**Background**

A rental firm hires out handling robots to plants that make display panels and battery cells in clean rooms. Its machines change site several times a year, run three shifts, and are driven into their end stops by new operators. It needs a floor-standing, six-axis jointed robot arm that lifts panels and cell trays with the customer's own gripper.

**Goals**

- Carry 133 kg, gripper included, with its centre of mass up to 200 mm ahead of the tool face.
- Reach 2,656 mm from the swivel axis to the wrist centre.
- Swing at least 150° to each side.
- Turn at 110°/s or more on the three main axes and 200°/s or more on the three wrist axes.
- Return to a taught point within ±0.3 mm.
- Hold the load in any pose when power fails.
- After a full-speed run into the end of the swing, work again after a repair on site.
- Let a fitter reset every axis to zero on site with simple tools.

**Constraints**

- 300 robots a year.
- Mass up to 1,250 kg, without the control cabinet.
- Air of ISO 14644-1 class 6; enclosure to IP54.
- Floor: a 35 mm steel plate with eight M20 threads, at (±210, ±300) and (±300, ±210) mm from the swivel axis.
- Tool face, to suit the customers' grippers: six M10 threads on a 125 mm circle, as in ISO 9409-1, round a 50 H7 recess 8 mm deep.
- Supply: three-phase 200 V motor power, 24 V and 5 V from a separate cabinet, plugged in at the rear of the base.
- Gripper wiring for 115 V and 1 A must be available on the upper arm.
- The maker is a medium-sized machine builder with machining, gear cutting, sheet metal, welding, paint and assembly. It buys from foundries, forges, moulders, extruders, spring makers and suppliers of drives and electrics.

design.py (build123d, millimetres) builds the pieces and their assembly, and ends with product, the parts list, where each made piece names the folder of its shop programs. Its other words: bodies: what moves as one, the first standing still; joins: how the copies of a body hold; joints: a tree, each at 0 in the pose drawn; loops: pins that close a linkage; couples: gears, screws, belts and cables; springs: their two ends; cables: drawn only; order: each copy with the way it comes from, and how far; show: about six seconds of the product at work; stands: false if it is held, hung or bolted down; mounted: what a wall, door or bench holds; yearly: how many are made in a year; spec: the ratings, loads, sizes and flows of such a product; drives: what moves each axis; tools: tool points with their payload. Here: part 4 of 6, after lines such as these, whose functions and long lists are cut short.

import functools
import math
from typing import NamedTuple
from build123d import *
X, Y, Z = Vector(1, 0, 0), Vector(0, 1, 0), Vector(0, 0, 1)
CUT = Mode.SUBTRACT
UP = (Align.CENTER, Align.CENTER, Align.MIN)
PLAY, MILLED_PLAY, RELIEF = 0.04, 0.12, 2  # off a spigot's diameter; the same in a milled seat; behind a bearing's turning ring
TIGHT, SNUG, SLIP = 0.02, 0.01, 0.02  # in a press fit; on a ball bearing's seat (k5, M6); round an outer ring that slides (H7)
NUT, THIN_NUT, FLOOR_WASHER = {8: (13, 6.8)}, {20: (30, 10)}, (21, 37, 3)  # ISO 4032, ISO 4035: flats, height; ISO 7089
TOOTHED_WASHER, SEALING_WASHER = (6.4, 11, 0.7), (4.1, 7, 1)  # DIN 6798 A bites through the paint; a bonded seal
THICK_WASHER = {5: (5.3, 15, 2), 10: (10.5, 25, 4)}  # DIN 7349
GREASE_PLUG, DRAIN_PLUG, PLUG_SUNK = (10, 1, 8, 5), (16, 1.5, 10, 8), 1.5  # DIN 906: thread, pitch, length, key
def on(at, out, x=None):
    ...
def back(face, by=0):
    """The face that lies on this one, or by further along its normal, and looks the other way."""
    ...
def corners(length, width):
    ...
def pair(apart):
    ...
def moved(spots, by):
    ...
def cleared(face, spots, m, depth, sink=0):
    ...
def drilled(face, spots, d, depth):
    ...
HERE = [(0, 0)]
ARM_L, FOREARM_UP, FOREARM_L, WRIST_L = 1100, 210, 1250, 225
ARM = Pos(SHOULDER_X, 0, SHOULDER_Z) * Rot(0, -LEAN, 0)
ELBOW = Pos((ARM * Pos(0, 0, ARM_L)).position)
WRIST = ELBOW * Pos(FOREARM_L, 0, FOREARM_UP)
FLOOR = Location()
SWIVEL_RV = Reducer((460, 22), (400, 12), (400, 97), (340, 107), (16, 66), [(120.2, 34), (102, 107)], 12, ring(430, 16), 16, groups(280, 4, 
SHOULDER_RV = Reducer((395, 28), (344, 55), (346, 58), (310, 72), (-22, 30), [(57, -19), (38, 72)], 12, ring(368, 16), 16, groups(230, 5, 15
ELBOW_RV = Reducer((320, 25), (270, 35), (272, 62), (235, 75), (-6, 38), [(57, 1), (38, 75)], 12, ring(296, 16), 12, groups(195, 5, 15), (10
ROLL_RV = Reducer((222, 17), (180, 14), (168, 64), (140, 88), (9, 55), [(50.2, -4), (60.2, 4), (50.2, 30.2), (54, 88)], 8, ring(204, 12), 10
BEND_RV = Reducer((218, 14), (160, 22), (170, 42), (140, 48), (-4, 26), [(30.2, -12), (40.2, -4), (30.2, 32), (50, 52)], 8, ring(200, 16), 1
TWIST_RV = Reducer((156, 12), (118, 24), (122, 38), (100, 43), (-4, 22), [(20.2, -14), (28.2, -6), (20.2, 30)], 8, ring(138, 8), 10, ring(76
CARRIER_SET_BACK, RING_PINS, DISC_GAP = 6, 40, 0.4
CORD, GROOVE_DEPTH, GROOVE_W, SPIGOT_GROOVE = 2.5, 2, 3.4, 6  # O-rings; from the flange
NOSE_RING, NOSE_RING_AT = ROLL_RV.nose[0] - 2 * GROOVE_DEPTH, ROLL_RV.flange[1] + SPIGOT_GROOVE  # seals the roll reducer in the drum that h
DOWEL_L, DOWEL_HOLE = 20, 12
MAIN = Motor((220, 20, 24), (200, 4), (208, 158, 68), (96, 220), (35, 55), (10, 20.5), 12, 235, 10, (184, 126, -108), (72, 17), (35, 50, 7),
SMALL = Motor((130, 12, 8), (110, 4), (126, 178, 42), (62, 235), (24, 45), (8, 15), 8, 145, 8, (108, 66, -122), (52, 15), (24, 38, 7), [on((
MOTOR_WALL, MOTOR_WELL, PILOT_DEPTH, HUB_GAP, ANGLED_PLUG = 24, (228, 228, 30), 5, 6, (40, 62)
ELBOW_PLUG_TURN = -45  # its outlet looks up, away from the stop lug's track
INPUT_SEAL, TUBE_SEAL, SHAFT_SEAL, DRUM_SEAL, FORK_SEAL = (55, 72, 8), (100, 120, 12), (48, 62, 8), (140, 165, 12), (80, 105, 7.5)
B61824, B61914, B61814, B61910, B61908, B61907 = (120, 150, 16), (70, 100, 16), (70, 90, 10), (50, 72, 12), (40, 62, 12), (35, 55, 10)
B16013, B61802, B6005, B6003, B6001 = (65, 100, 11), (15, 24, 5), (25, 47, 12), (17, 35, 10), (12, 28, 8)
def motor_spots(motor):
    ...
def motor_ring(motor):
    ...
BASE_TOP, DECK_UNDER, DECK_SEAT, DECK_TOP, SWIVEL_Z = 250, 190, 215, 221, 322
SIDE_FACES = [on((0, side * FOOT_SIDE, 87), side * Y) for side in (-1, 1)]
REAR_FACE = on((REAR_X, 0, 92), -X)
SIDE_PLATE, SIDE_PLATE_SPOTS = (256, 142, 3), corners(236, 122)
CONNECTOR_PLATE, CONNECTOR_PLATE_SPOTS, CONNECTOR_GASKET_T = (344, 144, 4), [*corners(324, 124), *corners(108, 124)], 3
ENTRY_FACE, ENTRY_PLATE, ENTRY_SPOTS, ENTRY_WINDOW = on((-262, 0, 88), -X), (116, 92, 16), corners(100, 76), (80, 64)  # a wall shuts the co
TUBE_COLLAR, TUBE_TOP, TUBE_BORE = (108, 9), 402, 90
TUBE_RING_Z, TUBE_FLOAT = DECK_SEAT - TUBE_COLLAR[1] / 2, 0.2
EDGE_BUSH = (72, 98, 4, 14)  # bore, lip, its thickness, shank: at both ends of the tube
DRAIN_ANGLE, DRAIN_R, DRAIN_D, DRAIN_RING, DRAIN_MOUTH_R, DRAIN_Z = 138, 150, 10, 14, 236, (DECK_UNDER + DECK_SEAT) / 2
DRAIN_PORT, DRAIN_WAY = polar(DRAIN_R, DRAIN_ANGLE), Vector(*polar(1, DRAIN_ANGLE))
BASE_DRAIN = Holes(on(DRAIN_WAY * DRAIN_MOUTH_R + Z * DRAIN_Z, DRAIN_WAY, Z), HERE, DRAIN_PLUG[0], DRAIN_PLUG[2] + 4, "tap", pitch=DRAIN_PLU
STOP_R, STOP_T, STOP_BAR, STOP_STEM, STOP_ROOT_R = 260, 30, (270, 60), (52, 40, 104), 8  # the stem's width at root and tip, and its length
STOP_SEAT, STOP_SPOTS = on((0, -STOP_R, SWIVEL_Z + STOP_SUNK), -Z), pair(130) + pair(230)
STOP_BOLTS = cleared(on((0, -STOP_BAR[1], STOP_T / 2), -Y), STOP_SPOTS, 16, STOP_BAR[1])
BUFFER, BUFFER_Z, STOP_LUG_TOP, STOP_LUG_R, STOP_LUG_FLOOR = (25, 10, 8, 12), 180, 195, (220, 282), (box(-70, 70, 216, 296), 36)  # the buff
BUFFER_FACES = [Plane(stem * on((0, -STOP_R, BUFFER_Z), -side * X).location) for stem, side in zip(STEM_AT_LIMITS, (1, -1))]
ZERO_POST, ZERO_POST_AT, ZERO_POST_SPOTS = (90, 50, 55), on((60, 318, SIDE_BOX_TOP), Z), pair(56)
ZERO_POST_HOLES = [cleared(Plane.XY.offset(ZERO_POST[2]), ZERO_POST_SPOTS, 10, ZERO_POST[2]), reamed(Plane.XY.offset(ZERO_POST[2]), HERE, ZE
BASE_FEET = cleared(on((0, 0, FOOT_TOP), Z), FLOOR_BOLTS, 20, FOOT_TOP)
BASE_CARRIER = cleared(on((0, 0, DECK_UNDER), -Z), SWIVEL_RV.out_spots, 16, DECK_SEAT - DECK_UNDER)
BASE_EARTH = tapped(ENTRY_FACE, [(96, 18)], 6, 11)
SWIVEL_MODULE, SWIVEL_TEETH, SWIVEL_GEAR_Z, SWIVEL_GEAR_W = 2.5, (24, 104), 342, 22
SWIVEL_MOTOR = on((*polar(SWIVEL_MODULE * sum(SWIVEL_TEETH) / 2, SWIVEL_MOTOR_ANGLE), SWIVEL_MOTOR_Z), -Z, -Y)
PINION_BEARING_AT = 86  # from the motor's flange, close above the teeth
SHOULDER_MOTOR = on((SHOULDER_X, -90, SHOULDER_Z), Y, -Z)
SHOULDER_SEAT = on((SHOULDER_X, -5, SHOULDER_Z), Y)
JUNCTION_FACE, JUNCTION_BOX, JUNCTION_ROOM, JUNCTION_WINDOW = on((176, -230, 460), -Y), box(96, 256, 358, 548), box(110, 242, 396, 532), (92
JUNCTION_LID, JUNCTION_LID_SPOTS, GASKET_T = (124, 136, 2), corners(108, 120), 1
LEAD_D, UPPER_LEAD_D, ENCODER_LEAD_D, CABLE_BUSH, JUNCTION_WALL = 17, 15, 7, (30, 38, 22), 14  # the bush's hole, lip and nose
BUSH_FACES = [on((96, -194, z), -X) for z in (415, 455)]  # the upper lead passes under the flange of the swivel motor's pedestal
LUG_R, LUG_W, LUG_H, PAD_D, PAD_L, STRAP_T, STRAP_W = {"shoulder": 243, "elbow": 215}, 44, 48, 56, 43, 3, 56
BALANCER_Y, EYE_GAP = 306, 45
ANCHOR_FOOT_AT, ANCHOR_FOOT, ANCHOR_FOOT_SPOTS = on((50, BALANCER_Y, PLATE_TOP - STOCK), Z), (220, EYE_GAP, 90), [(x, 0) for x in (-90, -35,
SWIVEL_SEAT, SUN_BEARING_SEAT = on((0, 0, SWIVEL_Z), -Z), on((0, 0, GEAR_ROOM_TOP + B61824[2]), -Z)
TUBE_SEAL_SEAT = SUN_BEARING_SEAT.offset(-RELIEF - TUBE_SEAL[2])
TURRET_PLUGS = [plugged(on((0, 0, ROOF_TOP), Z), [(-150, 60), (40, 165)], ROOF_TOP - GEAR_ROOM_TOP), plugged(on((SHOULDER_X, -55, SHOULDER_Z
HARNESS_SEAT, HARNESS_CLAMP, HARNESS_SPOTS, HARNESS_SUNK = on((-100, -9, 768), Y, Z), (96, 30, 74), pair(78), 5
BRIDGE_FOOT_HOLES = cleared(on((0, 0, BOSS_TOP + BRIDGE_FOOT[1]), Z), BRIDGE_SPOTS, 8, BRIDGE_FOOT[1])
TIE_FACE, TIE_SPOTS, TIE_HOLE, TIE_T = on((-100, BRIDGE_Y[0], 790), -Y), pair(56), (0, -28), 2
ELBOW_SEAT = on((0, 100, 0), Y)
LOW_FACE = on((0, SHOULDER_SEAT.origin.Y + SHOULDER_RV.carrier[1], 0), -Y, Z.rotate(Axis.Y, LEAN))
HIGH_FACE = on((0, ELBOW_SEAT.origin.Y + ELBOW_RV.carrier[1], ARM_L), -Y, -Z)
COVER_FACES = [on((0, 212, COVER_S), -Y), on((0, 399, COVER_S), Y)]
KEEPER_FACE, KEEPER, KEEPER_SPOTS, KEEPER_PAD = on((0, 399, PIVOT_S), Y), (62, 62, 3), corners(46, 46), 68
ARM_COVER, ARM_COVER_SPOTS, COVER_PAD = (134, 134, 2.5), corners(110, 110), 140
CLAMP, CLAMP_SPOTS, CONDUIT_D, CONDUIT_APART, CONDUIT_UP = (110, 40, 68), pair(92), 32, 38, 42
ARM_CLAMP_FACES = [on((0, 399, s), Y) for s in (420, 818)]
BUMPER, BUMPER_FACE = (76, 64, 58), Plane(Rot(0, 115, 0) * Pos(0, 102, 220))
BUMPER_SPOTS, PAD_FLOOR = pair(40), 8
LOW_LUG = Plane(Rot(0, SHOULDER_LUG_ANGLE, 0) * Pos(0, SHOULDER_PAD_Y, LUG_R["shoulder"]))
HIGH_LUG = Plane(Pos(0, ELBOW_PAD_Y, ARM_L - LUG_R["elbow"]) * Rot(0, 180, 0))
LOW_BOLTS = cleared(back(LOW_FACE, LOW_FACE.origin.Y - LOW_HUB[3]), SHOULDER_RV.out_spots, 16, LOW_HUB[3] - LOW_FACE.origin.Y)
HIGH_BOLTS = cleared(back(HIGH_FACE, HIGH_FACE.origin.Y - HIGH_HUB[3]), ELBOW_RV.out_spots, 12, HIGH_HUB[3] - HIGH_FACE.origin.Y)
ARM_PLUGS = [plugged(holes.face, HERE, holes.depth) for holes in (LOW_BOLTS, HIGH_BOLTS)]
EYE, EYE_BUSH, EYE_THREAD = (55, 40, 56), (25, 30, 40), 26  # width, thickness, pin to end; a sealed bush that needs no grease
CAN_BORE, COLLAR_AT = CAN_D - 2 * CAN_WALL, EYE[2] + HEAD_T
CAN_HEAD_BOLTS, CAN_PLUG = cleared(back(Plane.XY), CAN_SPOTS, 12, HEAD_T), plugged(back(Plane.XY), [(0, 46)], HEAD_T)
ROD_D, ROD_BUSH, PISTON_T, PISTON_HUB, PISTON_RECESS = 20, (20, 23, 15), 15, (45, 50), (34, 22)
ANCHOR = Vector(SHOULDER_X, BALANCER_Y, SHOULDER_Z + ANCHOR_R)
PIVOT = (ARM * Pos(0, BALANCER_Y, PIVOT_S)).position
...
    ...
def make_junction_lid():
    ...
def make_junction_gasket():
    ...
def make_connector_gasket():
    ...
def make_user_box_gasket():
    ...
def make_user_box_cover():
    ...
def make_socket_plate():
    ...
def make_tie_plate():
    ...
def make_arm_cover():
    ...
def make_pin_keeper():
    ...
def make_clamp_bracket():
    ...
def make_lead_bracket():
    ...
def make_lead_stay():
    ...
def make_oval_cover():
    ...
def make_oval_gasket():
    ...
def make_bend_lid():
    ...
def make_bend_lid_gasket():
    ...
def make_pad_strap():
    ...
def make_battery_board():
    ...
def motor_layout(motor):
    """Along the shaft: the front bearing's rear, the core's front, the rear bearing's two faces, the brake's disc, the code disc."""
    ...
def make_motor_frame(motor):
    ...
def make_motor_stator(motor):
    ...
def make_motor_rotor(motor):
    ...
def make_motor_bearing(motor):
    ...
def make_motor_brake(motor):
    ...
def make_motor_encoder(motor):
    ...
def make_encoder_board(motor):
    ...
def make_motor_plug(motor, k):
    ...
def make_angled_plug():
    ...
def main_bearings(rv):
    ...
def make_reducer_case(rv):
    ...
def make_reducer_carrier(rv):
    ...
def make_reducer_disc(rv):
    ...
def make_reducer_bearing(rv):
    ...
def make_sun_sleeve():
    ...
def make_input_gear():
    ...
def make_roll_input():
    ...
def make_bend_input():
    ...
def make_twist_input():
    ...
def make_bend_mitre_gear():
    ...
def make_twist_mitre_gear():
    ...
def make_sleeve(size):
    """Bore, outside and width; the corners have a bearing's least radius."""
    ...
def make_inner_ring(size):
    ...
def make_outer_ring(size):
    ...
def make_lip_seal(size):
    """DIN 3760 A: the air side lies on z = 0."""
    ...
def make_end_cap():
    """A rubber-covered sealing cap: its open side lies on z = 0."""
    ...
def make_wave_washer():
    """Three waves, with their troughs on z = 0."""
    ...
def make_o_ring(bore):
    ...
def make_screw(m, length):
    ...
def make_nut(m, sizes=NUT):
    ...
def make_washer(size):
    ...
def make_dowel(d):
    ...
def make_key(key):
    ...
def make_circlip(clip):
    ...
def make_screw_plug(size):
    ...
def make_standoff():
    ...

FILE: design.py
def make_stop_pad():
    with BuildPart() as pad:
        Cylinder(PAD_D / 2, PAD_L, align=UP)
        fillet(pad.edges().group_by(Axis.Z)[-1], 5)
        drill(cleared(Plane.XY.offset(PAD_L), HERE, 10, PAD_L, PAD_L - PAD_FLOOR))
    return pad.part


def make_buffer():
    d, height, stud, length = BUFFER
    with BuildPart() as buffer:
        turn([(0, -length), (stud / 2, -length), (stud / 2, 0), (d / 2, 0), (d / 2, height, 2), (0, height)])
    return buffer.part


def make_bumper():
    with BuildPart() as bumper:
        slab(corners(*BUMPER[:2]), Plane.XY, BUMPER[2], 5, edge=4)
        drill(cleared(Plane.XY.offset(BUMPER[2]), BUMPER_SPOTS, 10, BUMPER[2], BUMPER[2] - PAD_FLOOR))
    return bumper.part


def make_conduit_clamp():
    with BuildPart() as clamp:
        slab(corners(*CLAMP[:2]), Plane.XY, CLAMP[2], 5, edge=3)
        for u, v in pair(CONDUIT_APART):
            disc(CONDUIT_D, on((u, 0, CONDUIT_UP), Y), -CLAMP[1], CLAMP[1], CUT)
        drill(cleared(Plane.XY.offset(CLAMP[2]), CLAMP_SPOTS, 8, CLAMP[2]))
    return clamp.part


def make_harness_clamp():
    with BuildPart() as clamp:
        slab(corners(*HARNESS_CLAMP[:2]), Plane.XY, HARNESS_CLAMP[2], 5, edge=2)
        for d, ways in HARNESS.items():
            aside, z = ways["clamp"]
            for side in (-1, 1):
                disc(d, on((z - HARNESS_SEAT.origin.Z, 0, HARNESS_CLAMP[2] / 2 + side * aside), Y), -HARNESS_CLAMP[1], HARNESS_CLAMP[1], CUT)
        drill(cleared(Plane.XY.offset(HARNESS_CLAMP[2]), HARNESS_SPOTS, 8, HARNESS_CLAMP[2], HARNESS_SUNK))
    return clamp.part


def make_lead_clamp(height, ways):
    with BuildPart() as clamp:
        slab(corners(*LEAD_CLAMP), Plane.XY, height, 4, edge=2)
        for axis, (u, z) in ways.items():
            disc(UPPER_LEADS[axis], on((u, 0, z), Y), -LEAD_CLAMP[1], LEAD_CLAMP[1], CUT)
        drill(cleared(Plane.XY.offset(height), LEAD_CLAMP_SPOTS, 5, height))
    return clamp.part


def make_entry_plate():
    face = Plane.XY.offset(ENTRY_PLATE[2])
    with BuildPart() as entry:
        slab(corners(*ENTRY_PLATE[:2]), Plane.XY, ENTRY_PLATE[2], 6, edge=2)
        drill(cleared(face, ENTRY_SPOTS, 6, ENTRY_PLATE[2]),
              *(drilled(face, moved(pair(2 * ways["entry"][0]), (0, ENTRY_FACE.origin.Z - ways["entry"][1])), d, ENTRY_PLATE[2]) for d, ways in HARNESS.items()))
    return entry.part


def make_edge_bush():
    bore, lip, thick, shank = EDGE_BUSH
    with BuildPart() as bush:
        turn([(TUBE_BORE / 2 + 0.3, -shank, 1), (TUBE_BORE / 2 + 0.3, 0), (lip / 2, 0), (lip / 2, thick, 2), (bore / 2, thick, 7), (bore / 2, -shank, 7)])
    return bush.part


def make_toothed_washer():
    inner, outer, thick = TOOTHED_WASHER
    with BuildPart() as washer:
        with BuildSketch():
            Circle(outer / 2)
            Circle(inner / 2, mode=CUT)
            with PolarLocations(outer / 2, 12):
                Rectangle(2, 0.6, mode=CUT)
        extrude(amount=thick)
    return washer.part


def make_grommet(*bores):
    """Pushed in from outside, until its bead springs out behind the wall."""
    hole, lip, thick = GROMMET
    with BuildPart() as grommet:
        turned(Turned(-USER_WALL - thick, [(hole + 2, -USER_WALL), (hole + 0.6, 0), (lip, thick)]))
        drill(*(drilled(Plane.XY.offset(thick), [spot], bore, USER_WALL + 2 * thick) for bore, spot in zip(bores, pair(TWIN_APART) if bores[1:] else HERE)))
    return grommet.part


def make_earth_tag():
    (hole, palm, thick, end), (outer, bore, length) = EARTH_TAG, EARTH_BARREL
    wire = on((0, 0, outer / 2), X)
    with BuildPart() as tag:
        with BuildSketch():
            Circle(palm / 2)
            Rectangle(palm / 2, palm, align=(Align.MIN, Align.CENTER))
            Circle(hole / 2, mode=CUT)
        extrude(amount=thick)
        with BuildSketch(Plane.YZ.offset(palm / 2 - 0.1)), Locations((0, thick / 2)):
            RectangleRounded(palm, thick, 0.2 * thick)
        with BuildSketch(wire.offset(end - length)):
            RectangleRounded(outer, outer, outer / 2 - 0.02)
        loft()
        disc(outer, wire, end - length, end, inner=bore)
    return tag.part


def make_cable_bush():
    hole, lip, nose = CABLE_BUSH
    with BuildPart() as bush:
        turned(Turned(-JUNCTION_WALL, [(hole + 0.6, 0), (lip, 6), (hole - 2, nose)], [(LEAD_D, nose)]))
    return bush.part


def make_base_connector():
    length, width, height, inside = CONNECTOR
    with BuildPart() as connector:
        slab(corners(length, width), Plane.XY, 4, 4)
        slab(corners(CONNECTOR_WINDOW[0] - 1, CONNECTOR_WINDOW[1] - 1), Plane.XY.offset(-inside), inside + height, 3)
        slab(corners(CONNECTOR_WINDOW[0] - 7, CONNECTOR_WINDOW[1] - 7), Plane.XY.offset(10), height, 2, mode=CUT)
        with BuildSketch(Plane.XY.offset(10)) as pins:
            with GridLocations(8, 8, 8, 3):
                Circle(1.25)
        extrude(pins.sketch, 12)
        drill(cleared(Plane.XY.offset(4), CONNECTOR_SPOTS, 4, 4))
    return connector.part


def make_user_socket():
    flange, thick, shell, height = USER_SOCKET
    with BuildPart() as part:
        slab(corners(flange, flange), Plane.XY, thick, 4)
        disc(shell, Plane.XY, -height, height)
        disc(shell - 5, Plane.XY, height - 9, height, CUT)
        drill(cleared(Plane.XY.offset(thick), USER_SOCKET_SCREWS, 3, thick))
    return part.part


def pole_places(pitches):
    return [sum(pitches[:k]) + (pitch - sum(pitches)) / 2 for k, pitch in enumerate(pitches)]


def make_terminal_block(pitches, rows):
    with BuildPart() as terminals:
        slab(corners(*TERMINAL_FOOT[:2]), Plane.XY, TERMINAL_FOOT[2], 3)
        slab(corners(*TERMINALS[:2]), Plane.XY, TERMINALS[2], 2)
        with BuildSketch(Plane.XY.offset(TERMINALS[2])) as entries:
            for u, pitch in zip(pole_places(pitches), pitches):
                with Locations(*((u, v) for v in rows)):
                    Circle(0.35 * pitch)
        extrude(entries.sketch, -12, mode=CUT)
        drill(cleared(Plane.XY.offset(TERMINAL_FOOT[2]), TERMINAL_SPOTS, 4, TERMINAL_FOOT[2]))
    return terminals.part


def make_battery():
    with BuildPart() as pack:
        slab(corners(*BATTERY[:2]), Plane.XY, BATTERY_FOOT, 4)
        slab(corners(BATTERY[0] - 26, BATTERY[1] - 2), Plane.XY, BATTERY[2], 5, edge=4)
        drill(cleared(Plane.XY.offset(BATTERY_FOOT), BATTERY_SPOTS, 4, BATTERY_FOOT))
    return pack.part


# ================================================================ where the pieces stand


def world(frame, face):
    return Plane(frame * face.location)


def meshing(gear, teeth, mate, mate_teeth):
    """The mate's plane, turned so that its teeth stand in the gear's gaps. Each has a gap on its x."""
    if abs(gear.z_dir.dot(mate.z_dir)) < 0.5:
        out, mate_out = mate.z_dir, gear.z_dir
    else:
        apart = mate.origin - gear.origin
        out = (apart - gear.z_dir * apart.dot(gear.z_dir)).normalized()
        mate_out = -out
    pitches = math.atan2(out.dot(gear.y_dir), out.dot(gear.x_dir)) * teeth / (2 * math.pi)
    way = gear.z_dir.cross(out).dot(mate.z_dir.cross(mate_out))
    return on(mate.origin, mate.z_dir, mate_out.rotate(Axis((0, 0, 0), mate.z_dir), -(0.5 + way * pitches % 1) * 360 / mate_teeth))


def along(face, by=0):
    return face.offset(by).location


def over(face, spots, by=0):
    return [along(face, by) * Pos(u, v) for u, v in spots]


def heads(frame, holes, by=0):
    """Where the screws of these holes seat."""
    return over(world(frame, holes.face), holes.spots, by - holes.sink[1])


TUBE = ELBOW * ROOT_FACE.location
CENTRE, SECOND_CENTRE, FLANGE_POINT = WRIST.position, WRIST.position + X * TRANSFER_X, WRIST.position + X * WRIST_L
SWIVEL_AT, SHOULDER_AT, ELBOW_AT = SWIVEL_SEAT, SHOULDER_SEAT, world(ELBOW, ELBOW_SEAT)
ROLL_AT, BEND_AT, TWIST_AT = world(TUBE, NOSE_FACE), world(WRIST, BEND_SEAT), world(WRIST, TWIST_SEAT)
SHOULDER_OUT, ELBOW_OUT = world(ARM, back(LOW_FACE, SHOULDER_RV.carrier[1])), world(ARM, back(HIGH_FACE, ELBOW_RV.carrier[1]))
# name: reducer, where its case and its carrier stand, their bodies, its input's body
REDUCERS = {"Swivel": (SWIVEL_RV, SWIVEL_AT, SWIVEL_AT, "turret", "base", "sun gear"), "Shoulder": (SHOULDER_RV, SHOULDER_AT, SHOULDER_OUT, "turret", "lower arm", "shoulder rotor"),
            "Elbow": (ELBOW_RV, ELBOW_AT, ELBOW_OUT, "upper arm", "lower arm", "elbow rotor"), "Roll": (ROLL_RV, ROLL_AT, ROLL_AT, "upper arm", "wrist", "roll shaft"),
            "Bend": (BEND_RV, BEND_AT, BEND_AT, "fork", "wrist", "bend input"), "Twist": (TWIST_RV, TWIST_AT, TWIST_AT, "fork", "flange", "twist input")}

BIG_TEETH, SMALL_TEETH = BIG_MITRE[1], SMALL_MITRE[1]
TWIST_INPUT_AT, BEND_INPUT_AT = on(SECOND_CENTRE, X), on(CENTRE, -Y)
SECOND_CROSS = meshing(TWIST_INPUT_AT, SMALL_TEETH, on(SECOND_CENTRE, Y), SMALL_TEETH)
FIRST_CROSS = meshing(SECOND_CROSS, TRANSFER_TEETH, on(CENTRE, Y), TRANSFER_TEETH)
TWIST_MITRE_AT, BEND_MITRE_AT = meshing(FIRST_CROSS, SMALL_TEETH, on(CENTRE, -X), SMALL_TEETH), meshing(BEND_INPUT_AT, BIG_TEETH, on(CENTRE, -X), BIG_TEETH)
CROSSES = [FIRST_CROSS, SECOND_CROSS]
TWIST_MITRES = [TWIST_MITRE_AT, *CROSSES, TWIST_INPUT_AT]
SLEEVE_AT, SPINDLE_AT = back(BEND_MITRE_AT), back(TWIST_MITRE_AT)
ROLL_LINE, BEND_LINE, TWIST_LINE = world(ELBOW, FOREARM_AXIS), SLEEVE_AT.offset(-FOREARM_L), SPINDLE_AT.offset(-FOREARM_L)
SUN_AT = Plane.XY.offset(SWIVEL_GEAR_Z)
MAIN_FRAMES, SMALL_FRAMES = [SWIVEL_MOTOR, SHOULDER_MOTOR, world(ELBOW, ELBOW_MOTOR)], [world(ELBOW, face) for face in WRIST_MOTORS]
MAIN_ROTORS = [meshing(SUN_AT, SWIVEL_TEETH[1], SWIVEL_MOTOR, SWIVEL_TEETH[0]), *MAIN_FRAMES[1:]]
SMALL_ROTORS = [meshing(line, stage[1], face, stage[0]) for line, stage, face in zip((ROLL_LINE, BEND_LINE, TWIST_LINE), (ROLL_PAIR, BEND_PAIR, TWIST_PAIR), SMALL_FRAMES)]

STOP_AT = on(STOP_SEAT.origin + Y * STOP_T / 2, -Y)
LUGS = [world(ARM, LOW_LUG), world(ARM, HIGH_LUG)]
PAD_SEATS = [world(lug.location, holes.face) for lug in LUGS for holes in STRAP_HOLES]
ANCHOR_PLATES = [on((0, y, 0), -Y) for y in (BALANCER_Y - EYE_GAP / 2, BALANCER_Y + EYE_GAP / 2 + ANCHOR_T)]
ANCHOR_KEEPERS = [on(ANCHOR, way).offset(EYE_GAP / 2 + ANCHOR_T) for way in (Y, -Y)]
EYES = [on(PIVOT, Y, CAN.z_dir), on(ANCHOR, Y, -CAN.z_dir)]
CLAMP_SEATS = [on((ANCHOR_CLAMP_AT[0], ANCHOR_PLATES[1].origin.Y, ANCHOR_CLAMP_AT[1]), Y), *(world(ARM, face) for face in ARM_CLAMP_FACES), world(ELBOW, on((*ELBOW_CLAMP_AT, BOX_FLOOR - BRACKET_T), -Z, Y))]
COVER_SEATS = [world(ARM, face) for face in COVER_FACES]
ZERO_SEATS = [world(TUBE, FOREARM_ZERO), world(WRIST, WRIST_ZERO)]
OVAL_SEAT, FLANGE_SEAT, BEND_COVER_SEAT = world(WRIST, OVAL_FACE), TWIST_AT.offset(TWIST_RV.carrier[1]), back(BEND_AT)
CARTRIDGE_AXES = [on(CENTRE, Y), on(SECOND_CENTRE, Y)]
ON_GASKET, ON_CONNECTOR_GASKET = (thick * (1 - GASKET_SQUEEZE) for thick in (GASKET_T, CONNECTOR_GASKET_T))
OUTSIDE, INSIDE = REAR_FACE.offset(ON_CONNECTOR_GASKET + CONNECTOR_PLATE[2]), back(REAR_FACE, ON_CONNECTOR_GASKET)
USER_SEATS = [world(ELBOW, face).offset(ON_GASKET) for face in USER_FACES]
BOARD_SEAT, BATTERY_SEAT = (Plane(along(INSIDE) * Pos(u, -v)) for u, v in (BOARD_AT, BATTERY_AT))
KEEPER_SEAT = world(ARM, KEEPER_FACE)
POWER_SOCKETS = {"swivel": MAIN.sockets[0], "elbow": Plane(MAIN.sockets[0].location * Rot(0, 0, ELBOW_PLUG_TURN))}  # as their angled plugs are keyed
CONNECTOR_SEATS = [place for at in CONNECTOR_AT for place in over(OUTSIDE, moved(CONNECTOR_SPOTS, at), 4)]
EARTH_SEATS = [heads(FLOOR, BASE_EARTH)[0] * Rot(0, 0, -90), *heads(ELBOW, BOX_EARTH)]
EARTH_TAGS = [seat * Pos(0, 0, TOOTHED_WASHER[2]) for seat in EARTH_SEATS]

# name: size, and for each copy its place, the outer ring's body and the inner ring's
BEARINGS = {"Sun bearing": (B61824, [(along(SUN_BEARING_SEAT), "turret", "sun gear")]),
            "Pinion bearing": (B61914, [(along(SWIVEL_MOTOR, PINION_BEARING_AT), "turret", "swivel rotor")]),
            "Twist gear bearing": (B6005, [(along(ROLL_LINE, TWIST_GEAR.start), "upper arm", "twist shaft"), (along(ROLL_LINE, BEND_GEAR.start), "bend shaft", "twist shaft")]),
            "Bend rear bearing": (B61908, [(along(ROLL_LINE, ROLL_GEAR.start), "roll shaft", "bend shaft"), (along(SLEEVE_AT, ROLL_OUT), "wrist", "bend shaft")]),
            "Bend front bearing": (B61907, [(along(ROLL_LINE, BEND_GEAR.outside[-2][1]), "roll shaft", "bend shaft"), (along(SLEEVE_AT, BEND_SLEEVE.outside[-2][1]), "wrist", "bend shaft")]),
            "Roll rear bearing": (B61814, [(along(ROLL_LINE, ROOT_X - B61814[2]), "upper arm", "roll shaft")]),
            "Roll front bearing": (B61910, [(along(ROLL_LINE, ROOT_X + ROOT_BEARING_END - B61910[2]), "upper arm", "roll shaft")]),
            "Spindle rear bearing": (B61802, [(along(SLEEVE_AT, TWIST_SPINDLE.outside[1][1]), "bend shaft", "twist shaft")]),
            "Spindle front bearing": (B6001, [(along(SLEEVE_AT, -SMALL_SHOULDER - B6001[2]), "bend shaft", "twist shaft")]),
            "Fork bearing": (B16013, [(along(CARTRIDGE_AXES[0], FORK_BEARING_Y), "wrist", "fork")]),
            "Cross bearing": (B6003, [(along(axis, CARTRIDGE.inside[k][1] - B6003[2]), "fork", body) for axis, body in zip(CARTRIDGE_AXES, ("first cross shaft", "second cross shaft")) for k in (0, -1)])}
# piece: its body, and its fill and vent plugs
PLUGS = {name: (body, [place for holes in sets for place in heads(frame, holes, -PLUG_SUNK)]) for name, body, frame, sets in (
    ("Turret", "turret", FLOOR, TURRET_PLUGS), ("Lower arm", "lower arm", ARM, ARM_PLUGS), ("Elbow housing", "upper arm", ELBOW, ELBOW_PLUGS), ("Forearm", "upper arm", TUBE, FOREARM_PLUGS + ROLL_PLUGS),
    ("Wrist body", "wrist", WRIST, [WRIST_PLUG]), ("Bend housing", "fork", WRIST, FORK_PLUGS), ("Bend cover", "fork", BEND_COVER_SEAT.location, BEND_PLUGS),
    ("Can head", "balancer can", along(CAN, EYE[2]), [CAN_PLUG]))}
PLUG_PLACES = [(name, place) for name, (body, places) in PLUGS.items() for place in places]


class Screws(NamedTuple):
    body: str
    m: int
    length: int
    places: list
    finish: str = "white paint"


BLACK, ZINC = "blackened steel", "zinc steel"


def case_screws(rv, face, by=0):
    return over(face, rv.case_spots, rv.flange[1] + by)


def motor_screws(motor, *faces):
    return [place for face in faces for place in over(back(face), motor_spots(motor), motor.flange[1])]


def end_screw(piece, face):
    return along(face, piece.inside[1][1])


# Class 12.9 from M6 up. Every screw but the earth's goes in with thread locker, which also seals the end screws of the pinions.
SCREWS = {
    "Floor bolt": Screws("base", 20, 70, heads(FLOOR, BASE_FEET, FLOOR_WASHER[2]), BLACK),  # screwed through the whole of the site's plate
    "Earth screw": Screws("base", 6, 12, [EARTH_TAGS[0] * Pos(0, 0, EARTH_TAG[2])], ZINC),
    "Entry plate screw": Screws("base", 6, 25, over(ENTRY_FACE, ENTRY_SPOTS, ENTRY_PLATE[2]), ZINC),
    "Side plate screw": Screws("base", 6, 12, [place for face in SIDE_FACES for place in over(face, SIDE_PLATE_SPOTS, SIDE_PLATE[2])], BLACK),
    "Connector plate screw": Screws("base", 6, 16, over(OUTSIDE, CONNECTOR_PLATE_SPOTS), ZINC),
    "Connector screw": Screws("base", 4, 10, [place * Pos(0, 0, SEALING_WASHER[2]) for place in CONNECTOR_SEATS], ZINC),
    "Battery screw": Screws("base", 4, 8, over(BATTERY_SEAT, BATTERY_SPOTS, BATTERY_FOOT), ZINC),
    "Standoff screw": Screws("base", 3, 8, over(OUTSIDE, moved(BOARD_SPOTS, BOARD_AT)), ZINC),
    "Board screw": Screws("base", 3, 6, over(BOARD_SEAT, BOARD_SPOTS, STANDOFF_L + BOARD[2]), ZINC),
    "Zero post screw": Screws("base", 10, 70, heads(ZERO_POST_AT.location, ZERO_POST_HOLES[0]), BLACK),
    "Swivel carrier screw": Screws("base", 16, 50, heads(FLOOR, BASE_CARRIER), BLACK),
    "Swivel gear screw": Screws("sun gear", 8, 20, heads(SUN_AT.location, SWIVEL_GEAR_BOLTS), BLACK),
    "Swivel case screw": Screws("turret", 12, 40, case_screws(SWIVEL_RV, SWIVEL_AT)),
    "Swivel stop screw": Screws("turret", 16, 80, heads(STOP_AT.location, STOP_BOLTS), BLACK),
    "Swivel motor screw": Screws("turret", 12, 35, motor_screws(MAIN, MAIN_FRAMES[0]), ZINC),
    "Swivel pinion screw": Screws("swivel rotor", 10, 45, [end_screw(SWIVEL_PINION, MAIN_ROTORS[0])], BLACK),
    "Shoulder case screw": Screws("turret", 12, 50, case_screws(SHOULDER_RV, SHOULDER_AT), BLACK),
    "Shoulder motor screw": Screws("turret", 12, 35, motor_screws(MAIN, MAIN_FRAMES[1]), BLACK),
    "Shoulder gear screw": Screws("shoulder rotor", 10, 55, [end_screw(INPUT_PINION, MAIN_ROTORS[1])], BLACK),
    "Bridge screw": Screws("turret", 8, 25, heads(FLOOR, BRIDGE_FOOT_HOLES)),
    "Harness clamp screw": Screws("turret", 8, 80, over(HARNESS_SEAT, HARNESS_SPOTS, HARNESS_CLAMP[2] - HARNESS_SUNK), BLACK),
    "Tie plate screw": Screws("turret", 5, 8, over(TIE_FACE, TIE_SPOTS, TIE_T), BLACK),
    "Junction lid screw": Screws("turret", 5, 10, over(JUNCTION_FACE, JUNCTION_LID_SPOTS, ON_GASKET + JUNCTION_LID[2]), BLACK),
    "Anchor foot screw": Screws("turret", 16, 120, heads(ANCHOR_FOOT_AT.location, ANCHOR_FOOT_BOLTS), BLACK),
    "Outer keeper screw": Screws("turret", 6, 12, over(ANCHOR_KEEPERS[0], KEEPER_SPOTS, KEEPER[2]), BLACK),
    "Inner keeper screw": Screws("turret", 6, 12, over(ANCHOR_KEEPERS[1], KEEPER_SPOTS, KEEPER[2]), BLACK),
    "Anchor clamp screw": Screws("turret", 8, 80, over(CLAMP_SEATS[0], CLAMP_SPOTS, CLAMP[2]), BLACK),
    "Shoulder carrier screw": Screws("lower arm", 16, 50, heads(ARM, LOW_BOLTS)),
    "Elbow carrier screw": Screws("lower arm", 12, 45, heads(ARM, HIGH_BOLTS)),
    "Arm cover screw": Screws("lower arm", 6, 12, [place for face in COVER_SEATS for place in over(face, ARM_COVER_SPOTS, ARM_COVER[2])], BLACK),
    "Arm keeper screw": Screws("lower arm", 6, 12, over(KEEPER_SEAT, KEEPER_SPOTS, KEEPER[2]), BLACK),
    "Pad screw": Screws("lower arm", 10, 25, [along(face, PAD_FLOOR) for face in PAD_SEATS], ZINC),
    "Bumper screw": Screws("lower arm", 10, 25, over(world(ARM, BUMPER_FACE), BUMPER_SPOTS, PAD_FLOOR), BLACK),
    "Arm clamp screw": Screws("lower arm", 8, 80, [place for face in CLAMP_SEATS[1:3] for place in over(face, CLAMP_SPOTS, CLAMP[2])], BLACK),
    "Can screw": Screws("balancer can", 20, 40, [along(CAN, COLLAR_AT)], BLACK),
    "Can head screw": Screws("balancer can", 12, 35, heads(along(CAN, EYE[2]), CAN_HEAD_BOLTS), BLACK),
    "Elbow case screw": Screws("upper arm", 12, 50, case_screws(ELBOW_RV, ELBOW_AT), BLACK),
    "Elbow motor screw": Screws("upper arm", 12, 35, motor_screws(MAIN, MAIN_FRAMES[2]), BLACK),
    "Elbow gear screw": Screws("elbow rotor", 10, 55, [end_screw(INPUT_PINION, MAIN_ROTORS[2])], BLACK),
    "Wrist motor screw": Screws("upper arm", 8, 25, motor_screws(SMALL, *SMALL_FRAMES), BLACK),
    "Roll pinion screw": Screws("roll rotor", 8, 30, [end_screw(wrist_pinion(ROLL_PAIR), SMALL_ROTORS[0])], BLACK),
    "Bend pinion screw": Screws("bend rotor", 8, 30, [end_screw(wrist_pinion(BEND_PAIR), SMALL_ROTORS[1])], BLACK),
    "Twist pinion screw": Screws("twist rotor", 8, 30, [end_screw(wrist_pinion(TWIST_PAIR), SMALL_ROTORS[2])], BLACK),
    "Forearm screw": Screws("upper arm", 10, 45, heads(TUBE, FOREARM_BOLTS, THICK_WASHER[10][2])),
    "Roll case screw": Screws("upper arm", 8, 40, case_screws(ROLL_RV, ROLL_AT, DRUM_T)),
    "Forearm zero screw": Screws("upper arm", 5, 16, heads(ZERO_SEATS[0].location, ZERO_BLOCK_HOLES[0]), BLACK),
    "User box screw": Screws("upper arm", 6, 20, heads(ELBOW, BOX_BOLTS), ZINC),
    "Box earth screw": Screws("upper arm", 6, 12, [EARTH_TAGS[1] * Pos(0, 0, EARTH_TAG[2])], ZINC),
    "Terminal screw": Screws("upper arm", 4, 12, [place for holes in TERMINAL_THREADS for place in heads(ELBOW, holes, TERMINAL_FOOT[2])], ZINC),
    "Lead bracket screw": Screws("upper arm", 6, 16, heads(ELBOW, LEAD_BRACKET_THREADS, LEAD_PLATE_T)),
    "Lead stay screw": Screws("upper arm", 8, 20, heads(ELBOW, STAY_THREADS, LEAD_PLATE_T), BLACK),
    "Upper lead clamp screw": Screws("upper arm", 5, 60, over(world(ELBOW, UPPER_CLAMP_AT), LEAD_CLAMP_SPOTS, UPPER_CLAMP[0]), BLACK),
    "Lower lead clamp screw": Screws("upper arm", 5, 35, over(world(ELBOW, LOWER_CLAMP_AT), LEAD_CLAMP_SPOTS, LOWER_CLAMP[0]), BLACK),
    "Bracket screw": Screws("upper arm", 6, 16, heads(ELBOW, BRACKET_THREADS, BRACKET_T), ZINC),
    "Elbow clamp screw": Screws("upper arm", 8, 80, over(CLAMP_SEATS[3], CLAMP_SPOTS, CLAMP[2]), BLACK),
    "Box cover screw": Screws("upper arm", 6, 12, [place for face in USER_SEATS for place in over(face, USER_PLATE_SPOTS, USER_PLATE[2] + TOOTHED_WASHER[2])], BLACK),
    "User socket screw": Screws("upper arm", 3, 6, heads(USER_SEATS[0].location, SOCKET_THREADS, USER_SOCKET[1]), BLACK),
    "Wrist screw": Screws("wrist", 10, 35, heads(WRIST, WRIST_BOLTS)),
    "Wrist zero screw": Screws("wrist", 5, 16, heads(ZERO_SEATS[1].location, ZERO_BLOCK_HOLES[0]), BLACK),
    "Bend carrier screw": Screws("wrist", 10, 80, over(BEND_COVER_SEAT, BEND_RV.out_spots, BEND_RV.spigot[1] - CARRIER_SET_BACK), BLACK),
    "Bend case screw": Screws("fork", 8, 40, heads(BEND_COVER_SEAT.location, BEND_COVER_BOLTS)),
    "Bend lid screw": Screws("fork", 4, 12, heads(BEND_COVER_SEAT.location, BEND_LID_THREADS, ON_GASKET + BEND_LID[1])),
    "Twist case screw": Screws("fork", 8, 25, case_screws(TWIST_RV, TWIST_AT)),
    "Cartridge screw": Screws("fork", 5, 16, [place for axis, holes in zip(CARTRIDGE_AXES, CARTRIDGE_BOLTS.values()) for place in heads(axis.location, holes)], BLACK),
    "Oval cover screw": Screws("fork", 5, 16, over(OVAL_SEAT, OVAL_SPOTS, ON_GASKET + OVAL_COVER_T)),
    "Flange screw": Screws("flange", 10, 20, heads(FLANGE_SEAT.location, FLANGE_BOLTS), BLACK),
}


def screws(name):
    return [place * make_screw(SCREWS[name].m, SCREWS[name].length) for place in SCREWS[name].places]


def at_each(places, piece):
    return [place * piece for place in places]


def discs(name):
    rv, case, carrier = REDUCERS[name][:3]
    return at_each([along(carrier, z) for z in (rv.discs[0], (sum(rv.discs) + DISC_GAP) / 2)], make_reducer_disc(rv))


def races(name):
    rv, case = REDUCERS[name][:2]
    return at_each([along(case, z) for z in main_bearings(rv)], make_reducer_bearing(rv))


def output_seal(name):
    rv, case = REDUCERS[name][:2]
    return along(back(case, rv.nose[1])) * make_lip_seal((rv.carrier[0], *rv.seal))


def spigot_ring(name):
    rv, case = REDUCERS[name][:2]
    return along(case, -SPIGOT_GROOVE) * make_o_ring(rv.spigot[0] - 2 * GROOVE_DEPTH)


def face_ring(name):
    rv, case = REDUCERS[name][:2]
    return along(case, rv.carrier[1] - GROOVE_DEPTH / 2) * make_o_ring(rv.face_ring)


def dowel_place(name):
    rv, case, carrier = REDUCERS[name][:3]
    return along(carrier, rv.carrier[1] - DOWEL_L / 2) * Pos(rv.dowel[1], 0)


def rings(name, make):
    return at_each([place for place, outer, inner in BEARINGS[name][1]], make(BEARINGS[name][0]))


def on_motors(frames, piece, *inside):
    return at_each([face.location * place for face in frames for place in inside or [Location()]], piece)


def shaft_ends(line, shaft, inward):
    return [along(line, shaft[2] + SHAFT_FLOAT + inward), along(back(line, shaft[3] - SHAFT_FLOAT - inward))]


def motor_seal(motor):
    return Pos(0, 0, motor.pilot[1] - motor.seal[2])


def motor_bearings(motor):
    return [Pos(0, 0, motor_layout(motor)[k]) for k in (0, 3)]


if __name__ == "__main__":
    assembly = Compound(children=[
        FLOOR * make_base(),  # Base-1
        FLOOR * make_cable_tube(),  # Cable tube-1
        Pos(0, 0, TUBE_RING_Z) * make_o_ring(TUBE_COLLAR[0] - 2 * GROOVE_DEPTH),  # Tube O-ring-1
        *at_each(EARTH_TAGS, make_earth_tag()),  # Earth tag
        *at_each(EARTH_SEATS + [place for face in USER_SEATS for place in over(face, USER_PLATE_SPOTS, USER_PLATE[2])], make_toothed_washer()),  # Toothed washer
        *at_each([Pos(0, 0, TUBE_TOP), along(BASE_CARRIER.face)], make_edge_bush()),  # Edge bush
        along(ENTRY_FACE) * make_entry_plate(),  # Cable entry plate-1
        *at_each(heads(FLOOR, BASE_FEET), make_washer(FLOOR_WASHER)),  # Floor washer
        *at_each(map(along, SIDE_FACES), make_side_plate()),  # Side plate
        along(REAR_FACE) * make_connector_gasket(),  # Connector gasket-1
        along(REAR_FACE, ON_CONNECTOR_GASKET) * make_connector_plate(),  # Connector plate-1
        *at_each(over(OUTSIDE, CONNECTOR_AT), make_base_connector()),  # Base connector
        along(BATTERY_SEAT) * make_battery(),  # Battery pack-1
        *at_each(over(BOARD_SEAT, BOARD_SPOTS), make_standoff()),  # Standoff
        along(BOARD_SEAT, STANDOFF_L) * make_battery_board(),  # Battery board-1
        along(STOP_AT) * make_swivel_stop(),  # Swivel stop-1
        *at_each(map(along, BUFFER_FACES), make_buffer()),  # Stop buffer
        along(BASE_DRAIN.face, -PLUG_SUNK) * make_screw_plug(DRAIN_PLUG),  # Drain plug-1
        Pos(*DRAIN_PORT, DECK_SEAT + GROOVE_DEPTH / 2) * make_o_ring(DRAIN_RING),  # Drain O-ring-1
        along(ZERO_POST_AT) * make_zero_post(),  # Zero post-1
        FLOOR * make_turret(),  # Turret-1
        FLOOR * make_harness_bridge(),  # Harness bridge-1
        along(HARNESS_SEAT) * make_harness_clamp(),  # Harness clamp-1
        along(TIE_FACE) * make_tie_plate(),  # Tie plate-1
        along(JUNCTION_FACE) * make_junction_gasket(),  # Junction gasket-1
        along(JUNCTION_FACE, ON_GASKET) * make_junction_lid(),  # Junction lid-1
        *at_each(map(along, BUSH_FACES), make_cable_bush()),  # Cable bush
        along(SUN_AT) * make_swivel_gear(),  # Swivel gear-1
        along(MAIN_ROTORS[0]) * make_swivel_pinion(),  # Swivel pinion-1
        along(TUBE_SEAL_SEAT) * make_lip_seal(TUBE_SEAL),  # Tube seal-1
        *at_each([along(face, PILOT_DEPTH) for face in MAIN_FRAMES[1:]], make_lip_seal(INPUT_SEAL)),  # Input seal
        along(ANCHOR_FOOT_AT) * make_anchor_foot(),  # Anchor foot-1
        *at_each(map(along, ANCHOR_PLATES), make_anchor_plate()),  # Anchor plate
        along(back(ANCHOR_KEEPERS[0])) * make_anchor_pin(),  # Anchor pin-1
        ARM * make_lower_arm(),  # Lower arm-1
        *at_each(map(along, COVER_SEATS), make_arm_cover()),  # Arm cover
        along(back(KEEPER_SEAT)) * make_pivot_pin(),  # Pivot pin-1
        *at_each(map(along, (KEEPER_SEAT, *ANCHOR_KEEPERS)), make_pin_keeper()),  # Pin keeper
        *at_each(map(along, LUGS), make_pad_strap()),  # Pad strap
        *at_each(map(along, PAD_SEATS), make_stop_pad()),  # Stop pad
        ARM * BUMPER_FACE.location * make_bumper(),  # Bumper-1
        *at_each(map(along, CLAMP_SEATS), make_conduit_clamp()),  # Conduit clamp
        along(CAN) * make_balancer_can(),  # Balancer can-1
        along(CAN, COLLAR_AT) * make_can_collar(),  # Can collar-1
        along(CAN, EYE[2]) * make_can_head(),  # Can head-1
        along(CAN) * make_can_liner(),  # Can liner-1
        along(CAN) * make_spring_guide(),  # Spring guide-1
        along(CAN) * make_can_foot(),  # Can foot-1
        along(CAN) * make_piston(),  # Piston-1

        along(CAN, ROD_FROM) * make_balancer_rod(),  # Balancer rod-1
        *at_each(map(along, ROD_NUTS), make_nut(ROD_D, THIN_NUT)),  # Rod nut
        along(CAN, CAN_FOOT.inside[0][1]) * make_sleeve((ROD_BUSH[0] + PLAY, *ROD_BUSH[1:])),  # Rod bush-1
        along(CAN, SPRING_FROM) * make_outer_spring(),  # Outer spring-1
        along(CAN, SPRING_FROM) * make_inner_spring(),  # Inner spring-1
        *at_each(map(along, EYES), make_balancer_eye()),  # Balancer eye
        *at_each([along(eye, -EYE_BUSH[2] / 2) for eye in EYES], make_sleeve(EYE_BUSH)),  # Eye bush
        ELBOW * make_elbow_housing(),  # Elbow housing-1
        TUBE * make_forearm(),  # Forearm-1
        TUBE * Pos(0, 0, -GROOVE_DEPTH / 2) * make_o_ring(ROOT_SPIGOT[0]),  # Forearm O-ring-1
        *at_each(heads(TUBE, FOREARM_BOLTS), make_washer(THICK_WASHER[10])),  # Forearm washer
        along(ROLL_AT) * make_roll_drum(),  # Roll drum-1
        *at_each(map(along, ZERO_SEATS), make_zero_block()),  # Zero block
        ELBOW * make_user_box(),  # User box-1
        *at_each([along(face, -ON_GASKET) for face in USER_SEATS], make_user_box_gasket()),  # User box gasket
        along(USER_SEATS[0]) * make_socket_plate(),  # Socket plate-1
        along(USER_SEATS[1]) * make_user_box_cover(),  # User box cover-1
        ELBOW * along(POWER_FACE) * make_terminal_block(*POWER_POLES),  # Terminal block-1
        ELBOW * along(SIGNAL_FACE) * make_terminal_block(*SIGNAL_POLES),  # Signal terminal block-1
        *at_each(CONNECTOR_SEATS, make_washer(SEALING_WASHER)),  # Sealing washer
        ELBOW * Pos(0, 0, BOX_TOP) * make_lead_bracket(),  # Lead bracket-1
        ELBOW * along(UPPER_CLAMP_AT) * make_lead_clamp(*UPPER_CLAMP),  # Upper lead clamp-1
        ELBOW * along(BARREL_FACE) * make_lead_stay(),  # Lead stay-1
        ELBOW * along(LOWER_CLAMP_AT) * make_lead_clamp(*LOWER_CLAMP),  # Lower lead clamp-1
        ELBOW * Pos(0, 0, BOX_FLOOR - BRACKET_T) * make_clamp_bracket(),  # Clamp bracket-1
        *at_each(over(back(CLAMP_SEATS[3]), CLAMP_SPOTS, BRACKET_T), make_nut(8)),  # Clamp nut
        *at_each(over(USER_SEATS[0], USER_SOCKET_SPOTS, USER_PLATE[2]), make_user_socket()),  # User socket
        *at_each(heads(ELBOW, FLOOR_WAYS), make_grommet(CONDUIT_D)),  # Conduit grommet
        heads(ELBOW, REAR_WAYS)[0] * make_grommet(*map(UPPER_LEADS.get, GROMMET_LEADS[0])),  # Twin grommet-1
        heads(ELBOW, REAR_WAYS)[1] * make_grommet(*map(UPPER_LEADS.get, GROMMET_LEADS[1])),  # Elbow lead grommet-1
        along(SMALL_ROTORS[0]) * make_roll_pinion(),  # Roll pinion-1
        along(SMALL_ROTORS[1]) * make_bend_pinion(),  # Bend pinion-1
        along(SMALL_ROTORS[2]) * make_twist_pinion(),  # Twist pinion-1
        along(ROLL_LINE) * make_roll_gear(),  # Roll gear-1
        along(BEND_LINE) * make_bend_gear(),  # Bend gear-1
        along(TWIST_LINE) * make_twist_gear(),  # Twist gear-1
        *at_each([along(ROLL_LINE, REAR_BEARING_X - WAVE_ROOM + k * WAVE_WASHER[2]) for k in range(WAVE_COUNT)], make_wave_washer()),  # Wave washer
        along(ROLL_LINE, ROLL_SHAFT[2] + SHAFT_FLOAT) * make_roll_shaft(),  # Roll shaft-1
        along(BEND_LINE, BEND_SHAFT[2] + SHAFT_FLOAT) * make_bend_shaft(),  # Bend shaft-1
        along(TWIST_LINE, TWIST_SHAFT[2] + SHAFT_FLOAT) * make_twist_shaft(),  # Twist shaft-1
        *at_each(shaft_ends(BEND_LINE, BEND_SHAFT, STEADY_AT - STEADY[2]), make_sleeve((STEADY[0], STEADY[1] + 2 * TIGHT, STEADY[2]))),  # Steady bush
        *at_each(shaft_ends(ROLL_LINE, ROLL_SHAFT, SHAFT_RING_AT), make_o_ring(SHAFT_RING)),  # Shaft O-ring
        *at_each([TUBE * seats[-1].floor.location for seats in (FOREARM_ROOT_SEATS, FOREARM_NOSE_SEATS)], make_lip_seal(SHAFT_SEAL)),  # Shaft seal
        along(back(ROLL_AT, ROLL_DRUM.inside[1][1])) * make_lip_seal(DRUM_SEAL),  # Drum seal-1
        WRIST * make_wrist_body(),  # Wrist body-1
        WRIST * along(WRIST_FRONT_SEAT.floor) * make_end_cap(),  # End cap-1
        WRIST * make_bend_housing(),  # Bend housing-1
        along(BEND_COVER_SEAT) * make_bend_cover(),  # Bend cover-1
        along(BEND_COVER_SEAT, BEND_COVER_H) * make_bend_lid_gasket(),  # Bend lid gasket-1
        along(BEND_COVER_SEAT, BEND_COVER_H + ON_GASKET) * make_bend_lid(),  # Bend lid-1
        along(OVAL_SEAT) * make_oval_gasket(),  # Oval gasket-1
        along(OVAL_SEAT, ON_GASKET) * make_oval_cover(),  # Oval cover-1
        along(FLANGE_SEAT) * make_tool_flange(),  # Tool flange-1
        along(SLEEVE_AT) * make_bend_sleeve(),  # Bend sleeve-1
        along(SPINDLE_AT, TWIST_SPINDLE.start - THRUST_WASHER[2] - 0.1) * make_washer(THRUST_WASHER),  # Thrust washer-1
        along(SPINDLE_AT) * make_twist_spindle(),  # Twist spindle-1
        WRIST * along(back(FAR_FACE)) * make_lip_seal(FORK_SEAL),  # Fork seal-1
        along(CARTRIDGE_AXES[0]) * make_fork_cartridge(),  # Fork cartridge-1
        along(CARTRIDGE_AXES[0], CARTRIDGE_RING_Y) * make_o_ring(FORK_CARTRIDGE.grooves[0][0]),  # Fork cartridge O-ring-1
        along(CARTRIDGE_AXES[1]) * make_cartridge(),  # Cartridge-1
        along(CARTRIDGE_AXES[1], CARTRIDGE_RING_Y) * make_o_ring(CARTRIDGE.grooves[0][0]),  # Cartridge O-ring-1
        *at_each(map(along, CROSSES), make_cross_shaft()),  # Cross shaft
        *at_each(map(along, CROSSES), make_transfer_gear()),  # Transfer gear
        *at_each([along(axis, TRANSFER_GEAR.start - SHIM[2]) for axis in CROSSES], make_washer(SHIM)),  # Shim ring
        *at_each([along(axis, TRANSFER_Y[1]) for axis in CROSSES], make_circlip(CLIP)),  # Gear circlip
        *at_each(map(along, (BEND_MITRE_AT, BEND_INPUT_AT)), make_bend_mitre_gear()),  # Bend mitre gear
        *at_each(map(along, TWIST_MITRES), make_twist_mitre_gear()),  # Twist mitre gear
        *at_each([along(axis, BIG_MITRE[3]) for axis in (BEND_MITRE_AT, BEND_INPUT_AT)], make_washer(BIG_SHIM)),  # Bend mitre shim
        *at_each([along(axis, SMALL_MITRE[3]) for axis in TWIST_MITRES], make_washer(SMALL_SHIM)),  # Twist mitre shim
        *at_each([along(axis) * key_floor(BEND_INPUT_KEY).location for axis in (BEND_MITRE_AT, BEND_INPUT_AT)], make_key(SLEEVE_KEY)),  # Sleeve key
        *at_each([along(back(axis, MITRE_FRONT)) for axis in TWIST_MITRES], make_washer(THICK_WASHER[5])),  # Mitre washer
        *at_each([along(back(axis, MITRE_FRONT), THICK_WASHER[5][2]) for axis in TWIST_MITRES], make_screw(STUB_THREAD.d, MITRE_SCREW_L)),  # Mitre screw
        *at_each([along(axis) * key_floor(TRANSFER_KEY).location for axis in CROSSES], make_key(TRANSFER_KEY)),  # Transfer key
        *at_each([*map(dowel_place, ("Swivel", "Shoulder", "Elbow")), TUBE * Pos(ROOT_DOWEL[1], 0, -DOWEL_L / 2), along(ZERO_POST_AT, -DOWEL_L / 2)], make_dowel(10)),  # Large dowel
        *at_each(map(dowel_place, ("Roll", "Bend", "Twist")), make_dowel(6)),  # Small dowel
        *at_each([place for name, place in PLUG_PLACES], make_screw_plug(GREASE_PLUG)),  # Grease plug
        *on_motors(MAIN_FRAMES, make_motor_frame(MAIN)),  # Main motor frame
        *on_motors(MAIN_FRAMES, make_motor_stator(MAIN)),  # Main motor stator
        *on_motors(MAIN_FRAMES, make_motor_brake(MAIN)),  # Main motor brake
        *on_motors(MAIN_FRAMES, make_motor_encoder(MAIN)),  # Main motor encoder
        *on_motors(MAIN_FRAMES, make_encoder_board(MAIN)),  # Main motor encoder board
        *on_motors(MAIN_FRAMES, make_motor_bearing(MAIN), *motor_bearings(MAIN)),  # Main motor bearing
        *on_motors(MAIN_FRAMES, make_lip_seal(MAIN.seal), motor_seal(MAIN)),  # Main motor seal
        *on_motors(MAIN_ROTORS, make_motor_rotor(MAIN)),  # Main motor rotor
        *on_motors(MAIN_FRAMES, make_o_ring(motor_ring(MAIN)), Pos(0, 0, -GROOVE_DEPTH / 2)),  # Main motor O-ring
        *on_motors(MAIN_FRAMES[1:2], make_motor_plug(MAIN, 0), MAIN.sockets[0].location),  # Main motor power plug
        *on_motors(MAIN_FRAMES, make_motor_plug(MAIN, 1), MAIN.sockets[1].location),  # Main motor encoder plug
        *on_motors(SMALL_FRAMES, make_motor_frame(SMALL)),  # Wrist motor frame
        *on_motors(SMALL_FRAMES, make_motor_stator(SMALL)),  # Wrist motor stator
        *on_motors(SMALL_FRAMES, make_motor_brake(SMALL)),  # Wrist motor brake
        *on_motors(SMALL_FRAMES, make_motor_encoder(SMALL)),  # Wrist motor encoder
        *on_motors(SMALL_FRAMES, make_encoder_board(SMALL)),  # Wrist motor encoder board
        *on_motors(SMALL_FRAMES, make_motor_bearing(SMALL), *motor_bearings(SMALL)),  # Wrist motor bearing
        *on_motors(SMALL_FRAMES, make_lip_seal(SMALL.seal), motor_seal(SMALL)),  # Wrist motor seal
        *on_motors(SMALL_ROTORS, make_motor_rotor(SMALL)),  # Wrist motor rotor
        *on_motors(SMALL_FRAMES, make_o_ring(motor_ring(SMALL)), Pos(0, 0, -GROOVE_DEPTH / 2)),  # Wrist motor O-ring
        *on_motors(SMALL_FRAMES, make_motor_plug(SMALL, 0), SMALL.sockets[0].location),  # Wrist motor power plug
        *on_motors(SMALL_FRAMES, make_motor_plug(SMALL, 1), SMALL.sockets[1].location),  # Wrist motor encoder plug
        *at_each([frame.location * face.location for frame, face in zip(MAIN_FRAMES[::2], POWER_SOCKETS.values())], make_angled_plug()),  # Angled power plug
        along(SWIVEL_AT) * make_reducer_case(SWIVEL_RV),  # Swivel reducer case-1
        along(SWIVEL_AT) * make_reducer_carrier(SWIVEL_RV),  # Swivel reducer carrier-1
        *discs("Swivel"),  # Swivel reducer disc
        *races("Swivel"),  # Swivel reducer bearing
        output_seal("Swivel"),  # Swivel reducer seal-1
        spigot_ring("Swivel"),  # Swivel case O-ring-1
        face_ring("Swivel"),  # Swivel face O-ring-1
        along(SHOULDER_AT) * make_reducer_case(SHOULDER_RV),  # Shoulder reducer case-1
        along(SHOULDER_OUT) * make_reducer_carrier(SHOULDER_RV),  # Shoulder reducer carrier-1
        *discs("Shoulder"),  # Shoulder reducer disc
        *races("Shoulder"),  # Shoulder reducer bearing
        output_seal("Shoulder"),  # Shoulder reducer seal-1
        spigot_ring("Shoulder"),  # Shoulder case O-ring-1
        face_ring("Shoulder"),  # Shoulder face O-ring-1
        along(ELBOW_AT) * make_reducer_case(ELBOW_RV),  # Elbow reducer case-1
        along(ELBOW_OUT) * make_reducer_carrier(ELBOW_RV),  # Elbow reducer carrier-1
        *discs("Elbow"),  # Elbow reducer disc
        *races("Elbow"),  # Elbow reducer bearing
        output_seal("Elbow"),  # Elbow reducer seal-1
        spigot_ring("Elbow"),  # Elbow case O-ring-1
        face_ring("Elbow"),  # Elbow face O-ring-1
        along(ROLL_AT) * make_reducer_case(ROLL_RV),  # Roll reducer case-1
        along(ROLL_AT) * make_reducer_carrier(ROLL_RV),  # Roll reducer carrier-1
        *discs("Roll"),  # Roll reducer disc
        *races("Roll"),  # Roll reducer bearing
        spigot_ring("Roll"),  # Roll case O-ring-1
        face_ring("Roll"),  # Roll face O-ring-1
        along(ROLL_AT, NOSE_RING_AT) * make_o_ring(NOSE_RING),  # Roll nose O-ring-1
        along(BEND_AT) * make_reducer_case(BEND_RV),  # Bend reducer case-1
        along(BEND_AT) * make_reducer_carrier(BEND_RV),  # Bend reducer carrier-1
        *discs("Bend"),  # Bend reducer disc
        *races("Bend"),  # Bend reducer bearing
        output_seal("Bend"),  # Bend reducer seal-1
        spigot_ring("Bend"),  # Bend case O-ring-1
        face_ring("Bend"),  # Bend face O-ring-1
        along(TWIST_AT) * make_reducer_case(TWIST_RV),  # Twist reducer case-1
        along(TWIST_AT) * make_reducer_carrier(TWIST_RV),  # Twist reducer carrier-1
        *discs("Twist"),  # Twist reducer disc
        *races("Twist"),  # Twist reducer bearing
        output_seal("Twist"),  # Twist reducer seal-1
        spigot_ring("Twist"),  # Twist case O-ring-1
        along(SWIVEL_AT) * make_sun_sleeve(),  # Swivel reducer input-1
        along(MAIN_ROTORS[1]) * make_input_gear(),  # Shoulder reducer input-1
        along(MAIN_ROTORS[2]) * make_input_gear(),  # Elbow reducer input-1
        along(ROLL_AT) * make_roll_input(),  # Roll reducer input-1
        along(BEND_INPUT_AT) * make_bend_input(),  # Bend reducer input-1
        along(TWIST_INPUT_AT) * make_twist_input(),  # Twist reducer input-1
        *rings("Sun bearing", make_outer_ring),  # Sun bearing outer ring
        *rings("Sun bearing", make_inner_ring),  # Sun bearing inner ring
        *rings("Pinion bearing", make_outer_ring),  # Pinion bearing outer ring
        *rings("Pinion bearing", make_inner_ring),  # Pinion bearing inner ring
        *rings("Twist gear bearing", make_outer_ring),  # Twist gear bearing outer ring
        *rings("Twist gear bearing", make_inner_ring),  # Twist gear bearing inner ring
        *rings("Bend rear bearing", make_outer_ring),  # Bend rear bearing outer ring
        *rings("Bend rear bearing", make_inner_ring),  # Bend rear bearing inner ring
        *rings("Bend front bearing", make_outer_ring),  # Bend front bearing outer ring
        *rings("Bend front bearing", make_inner_ring),  # Bend front bearing inner ring
        *rings("Roll rear bearing", make_outer_ring),  # Roll rear bearing outer ring
        *rings("Roll rear bearing", make_inner_ring),  # Roll rear bearing inner ring
        *rings("Roll front bearing", make_outer_ring),  # Roll front bearing outer ring
        *rings("Roll front bearing", make_inner_ring),  # Roll front bearing inner ring
        *rings("Spindle rear bearing", make_outer_ring),  # Spindle rear bearing outer ring
        *rings("Spindle rear bearing", make_inner_ring),  # Spindle rear bearing inner ring
        *rings("Spindle front bearing", make_outer_ring),  # Spindle front bearing outer ring
        *rings("Spindle front bearing", make_inner_ring),  # Spindle front bearing inner ring
        *rings("Fork bearing", make_outer_ring),  # Fork bearing outer ring
        *rings("Fork bearing", make_inner_ring),  # Fork bearing inner ring
        *rings("Cross bearing", make_outer_ring),  # Cross bearing outer ring
        *rings("Cross bearing", make_inner_ring),  # Cross bearing inner ring
        *screws("Floor bolt"),  # Floor bolt
        *screws("Earth screw"),  # Earth screw
        *screws("Entry plate screw"),  # Entry plate screw
        *screws("Side plate screw"),  # Side plate screw
        *screws("Connector plate screw"),  # Connector plate screw
        *screws("Connector screw"),  # Connector screw
        *screws("Battery screw"),  # Battery screw
        *screws("Standoff screw"),  # Standoff screw
        *screws("Board screw"),  # Board screw
        *screws("Zero post screw"),  # Zero post screw
        *screws("Swivel carrier screw"),  # Swivel carrier screw
        *screws("Swivel gear screw"),  # Swivel gear screw
        *screws("Swivel case screw"),  # Swivel case screw
        *screws("Swivel stop screw"),  # Swivel stop screw
        *screws("Swivel motor screw"),  # Swivel motor screw
        *screws("Swivel pinion screw"),  # Swivel pinion screw
        *screws("Shoulder case screw"),  # Shoulder case screw
        *screws("Shoulder motor screw"),  # Shoulder motor screw
        *screws("Shoulder gear screw"),  # Shoulder gear screw
        *screws("Bridge screw"),  # Bridge screw
        *screws("Harness clamp screw"),  # Harness clamp screw
        *screws("Tie plate screw"),  # Tie plate screw
        *screws("Junction lid screw"),  # Junction lid screw
        *screws("Anchor foot screw"),  # Anchor foot screw
        *screws("Outer keeper screw"),  # Outer keeper screw
        *screws("Inner keeper screw"),  # Inner keeper screw
        *screws("Anchor clamp screw"),  # Anchor clamp screw
        *screws("Shoulder carrier screw"),  # Shoulder carrier screw
        *screws("Elbow carrier screw"),  # Elbow carrier screw
        *screws("Arm cover screw"),  # Arm cover screw
        *screws("Arm keeper screw"),  # Arm keeper screw
        *screws("Pad screw"),  # Pad screw
        *screws("Bumper screw"),  # Bumper screw
        *screws("Arm clamp screw"),  # Arm clamp screw
        *screws("Can screw"),  # Can screw
        *screws("Can head screw"),  # Can head screw
        *screws("Elbow case screw"),  # Elbow case screw
        *screws("Elbow motor screw"),  # Elbow motor screw
        *screws("Elbow gear screw"),  # Elbow gear screw
        *screws("Wrist motor screw"),  # Wrist motor screw
        *screws("Roll pinion screw"),  # Roll pinion screw
        *screws("Bend pinion screw"),  # Bend pinion screw
        *screws("Twist pinion screw"),  # Twist pinion screw
        *screws("Forearm screw"),  # Forearm screw
        *screws("Roll case screw"),  # Roll case screw
        *screws("Forearm zero screw"),  # Forearm zero screw
        *screws("User box screw"),  # User box screw
        *screws("Box earth screw"),  # Box earth screw
        *screws("Terminal screw"),  # Terminal screw
        *screws("Lead bracket screw"),  # Lead bracket screw
        *screws("Lead stay screw"),  # Lead stay screw
        *screws("Upper lead clamp screw"),  # Upper lead clamp screw
        *screws("Lower lead clamp screw"),  # Lower lead clamp screw
        *screws("Bracket screw"),  # Bracket screw
        *screws("Elbow clamp screw"),  # Elbow clamp screw
        *screws("Box cover screw"),  # Box cover screw
        *screws("User socket screw"),  # User socket screw
        *screws("Wrist screw"),  # Wrist screw
        *screws("Wrist zero screw"),  # Wrist zero screw
        *screws("Bend carrier screw"),  # Bend carrier screw
        *screws("Bend case screw"),  # Bend case screw
        *screws("Bend lid screw"),  # Bend lid screw
        *screws("Twist case screw"),  # Twist case screw
        *screws("Cartridge screw"),  # Cartridge screw
        *screws("Oval cover screw"),  # Oval cover screw
        *screws("Flange screw"),  # Flange screw
    ])
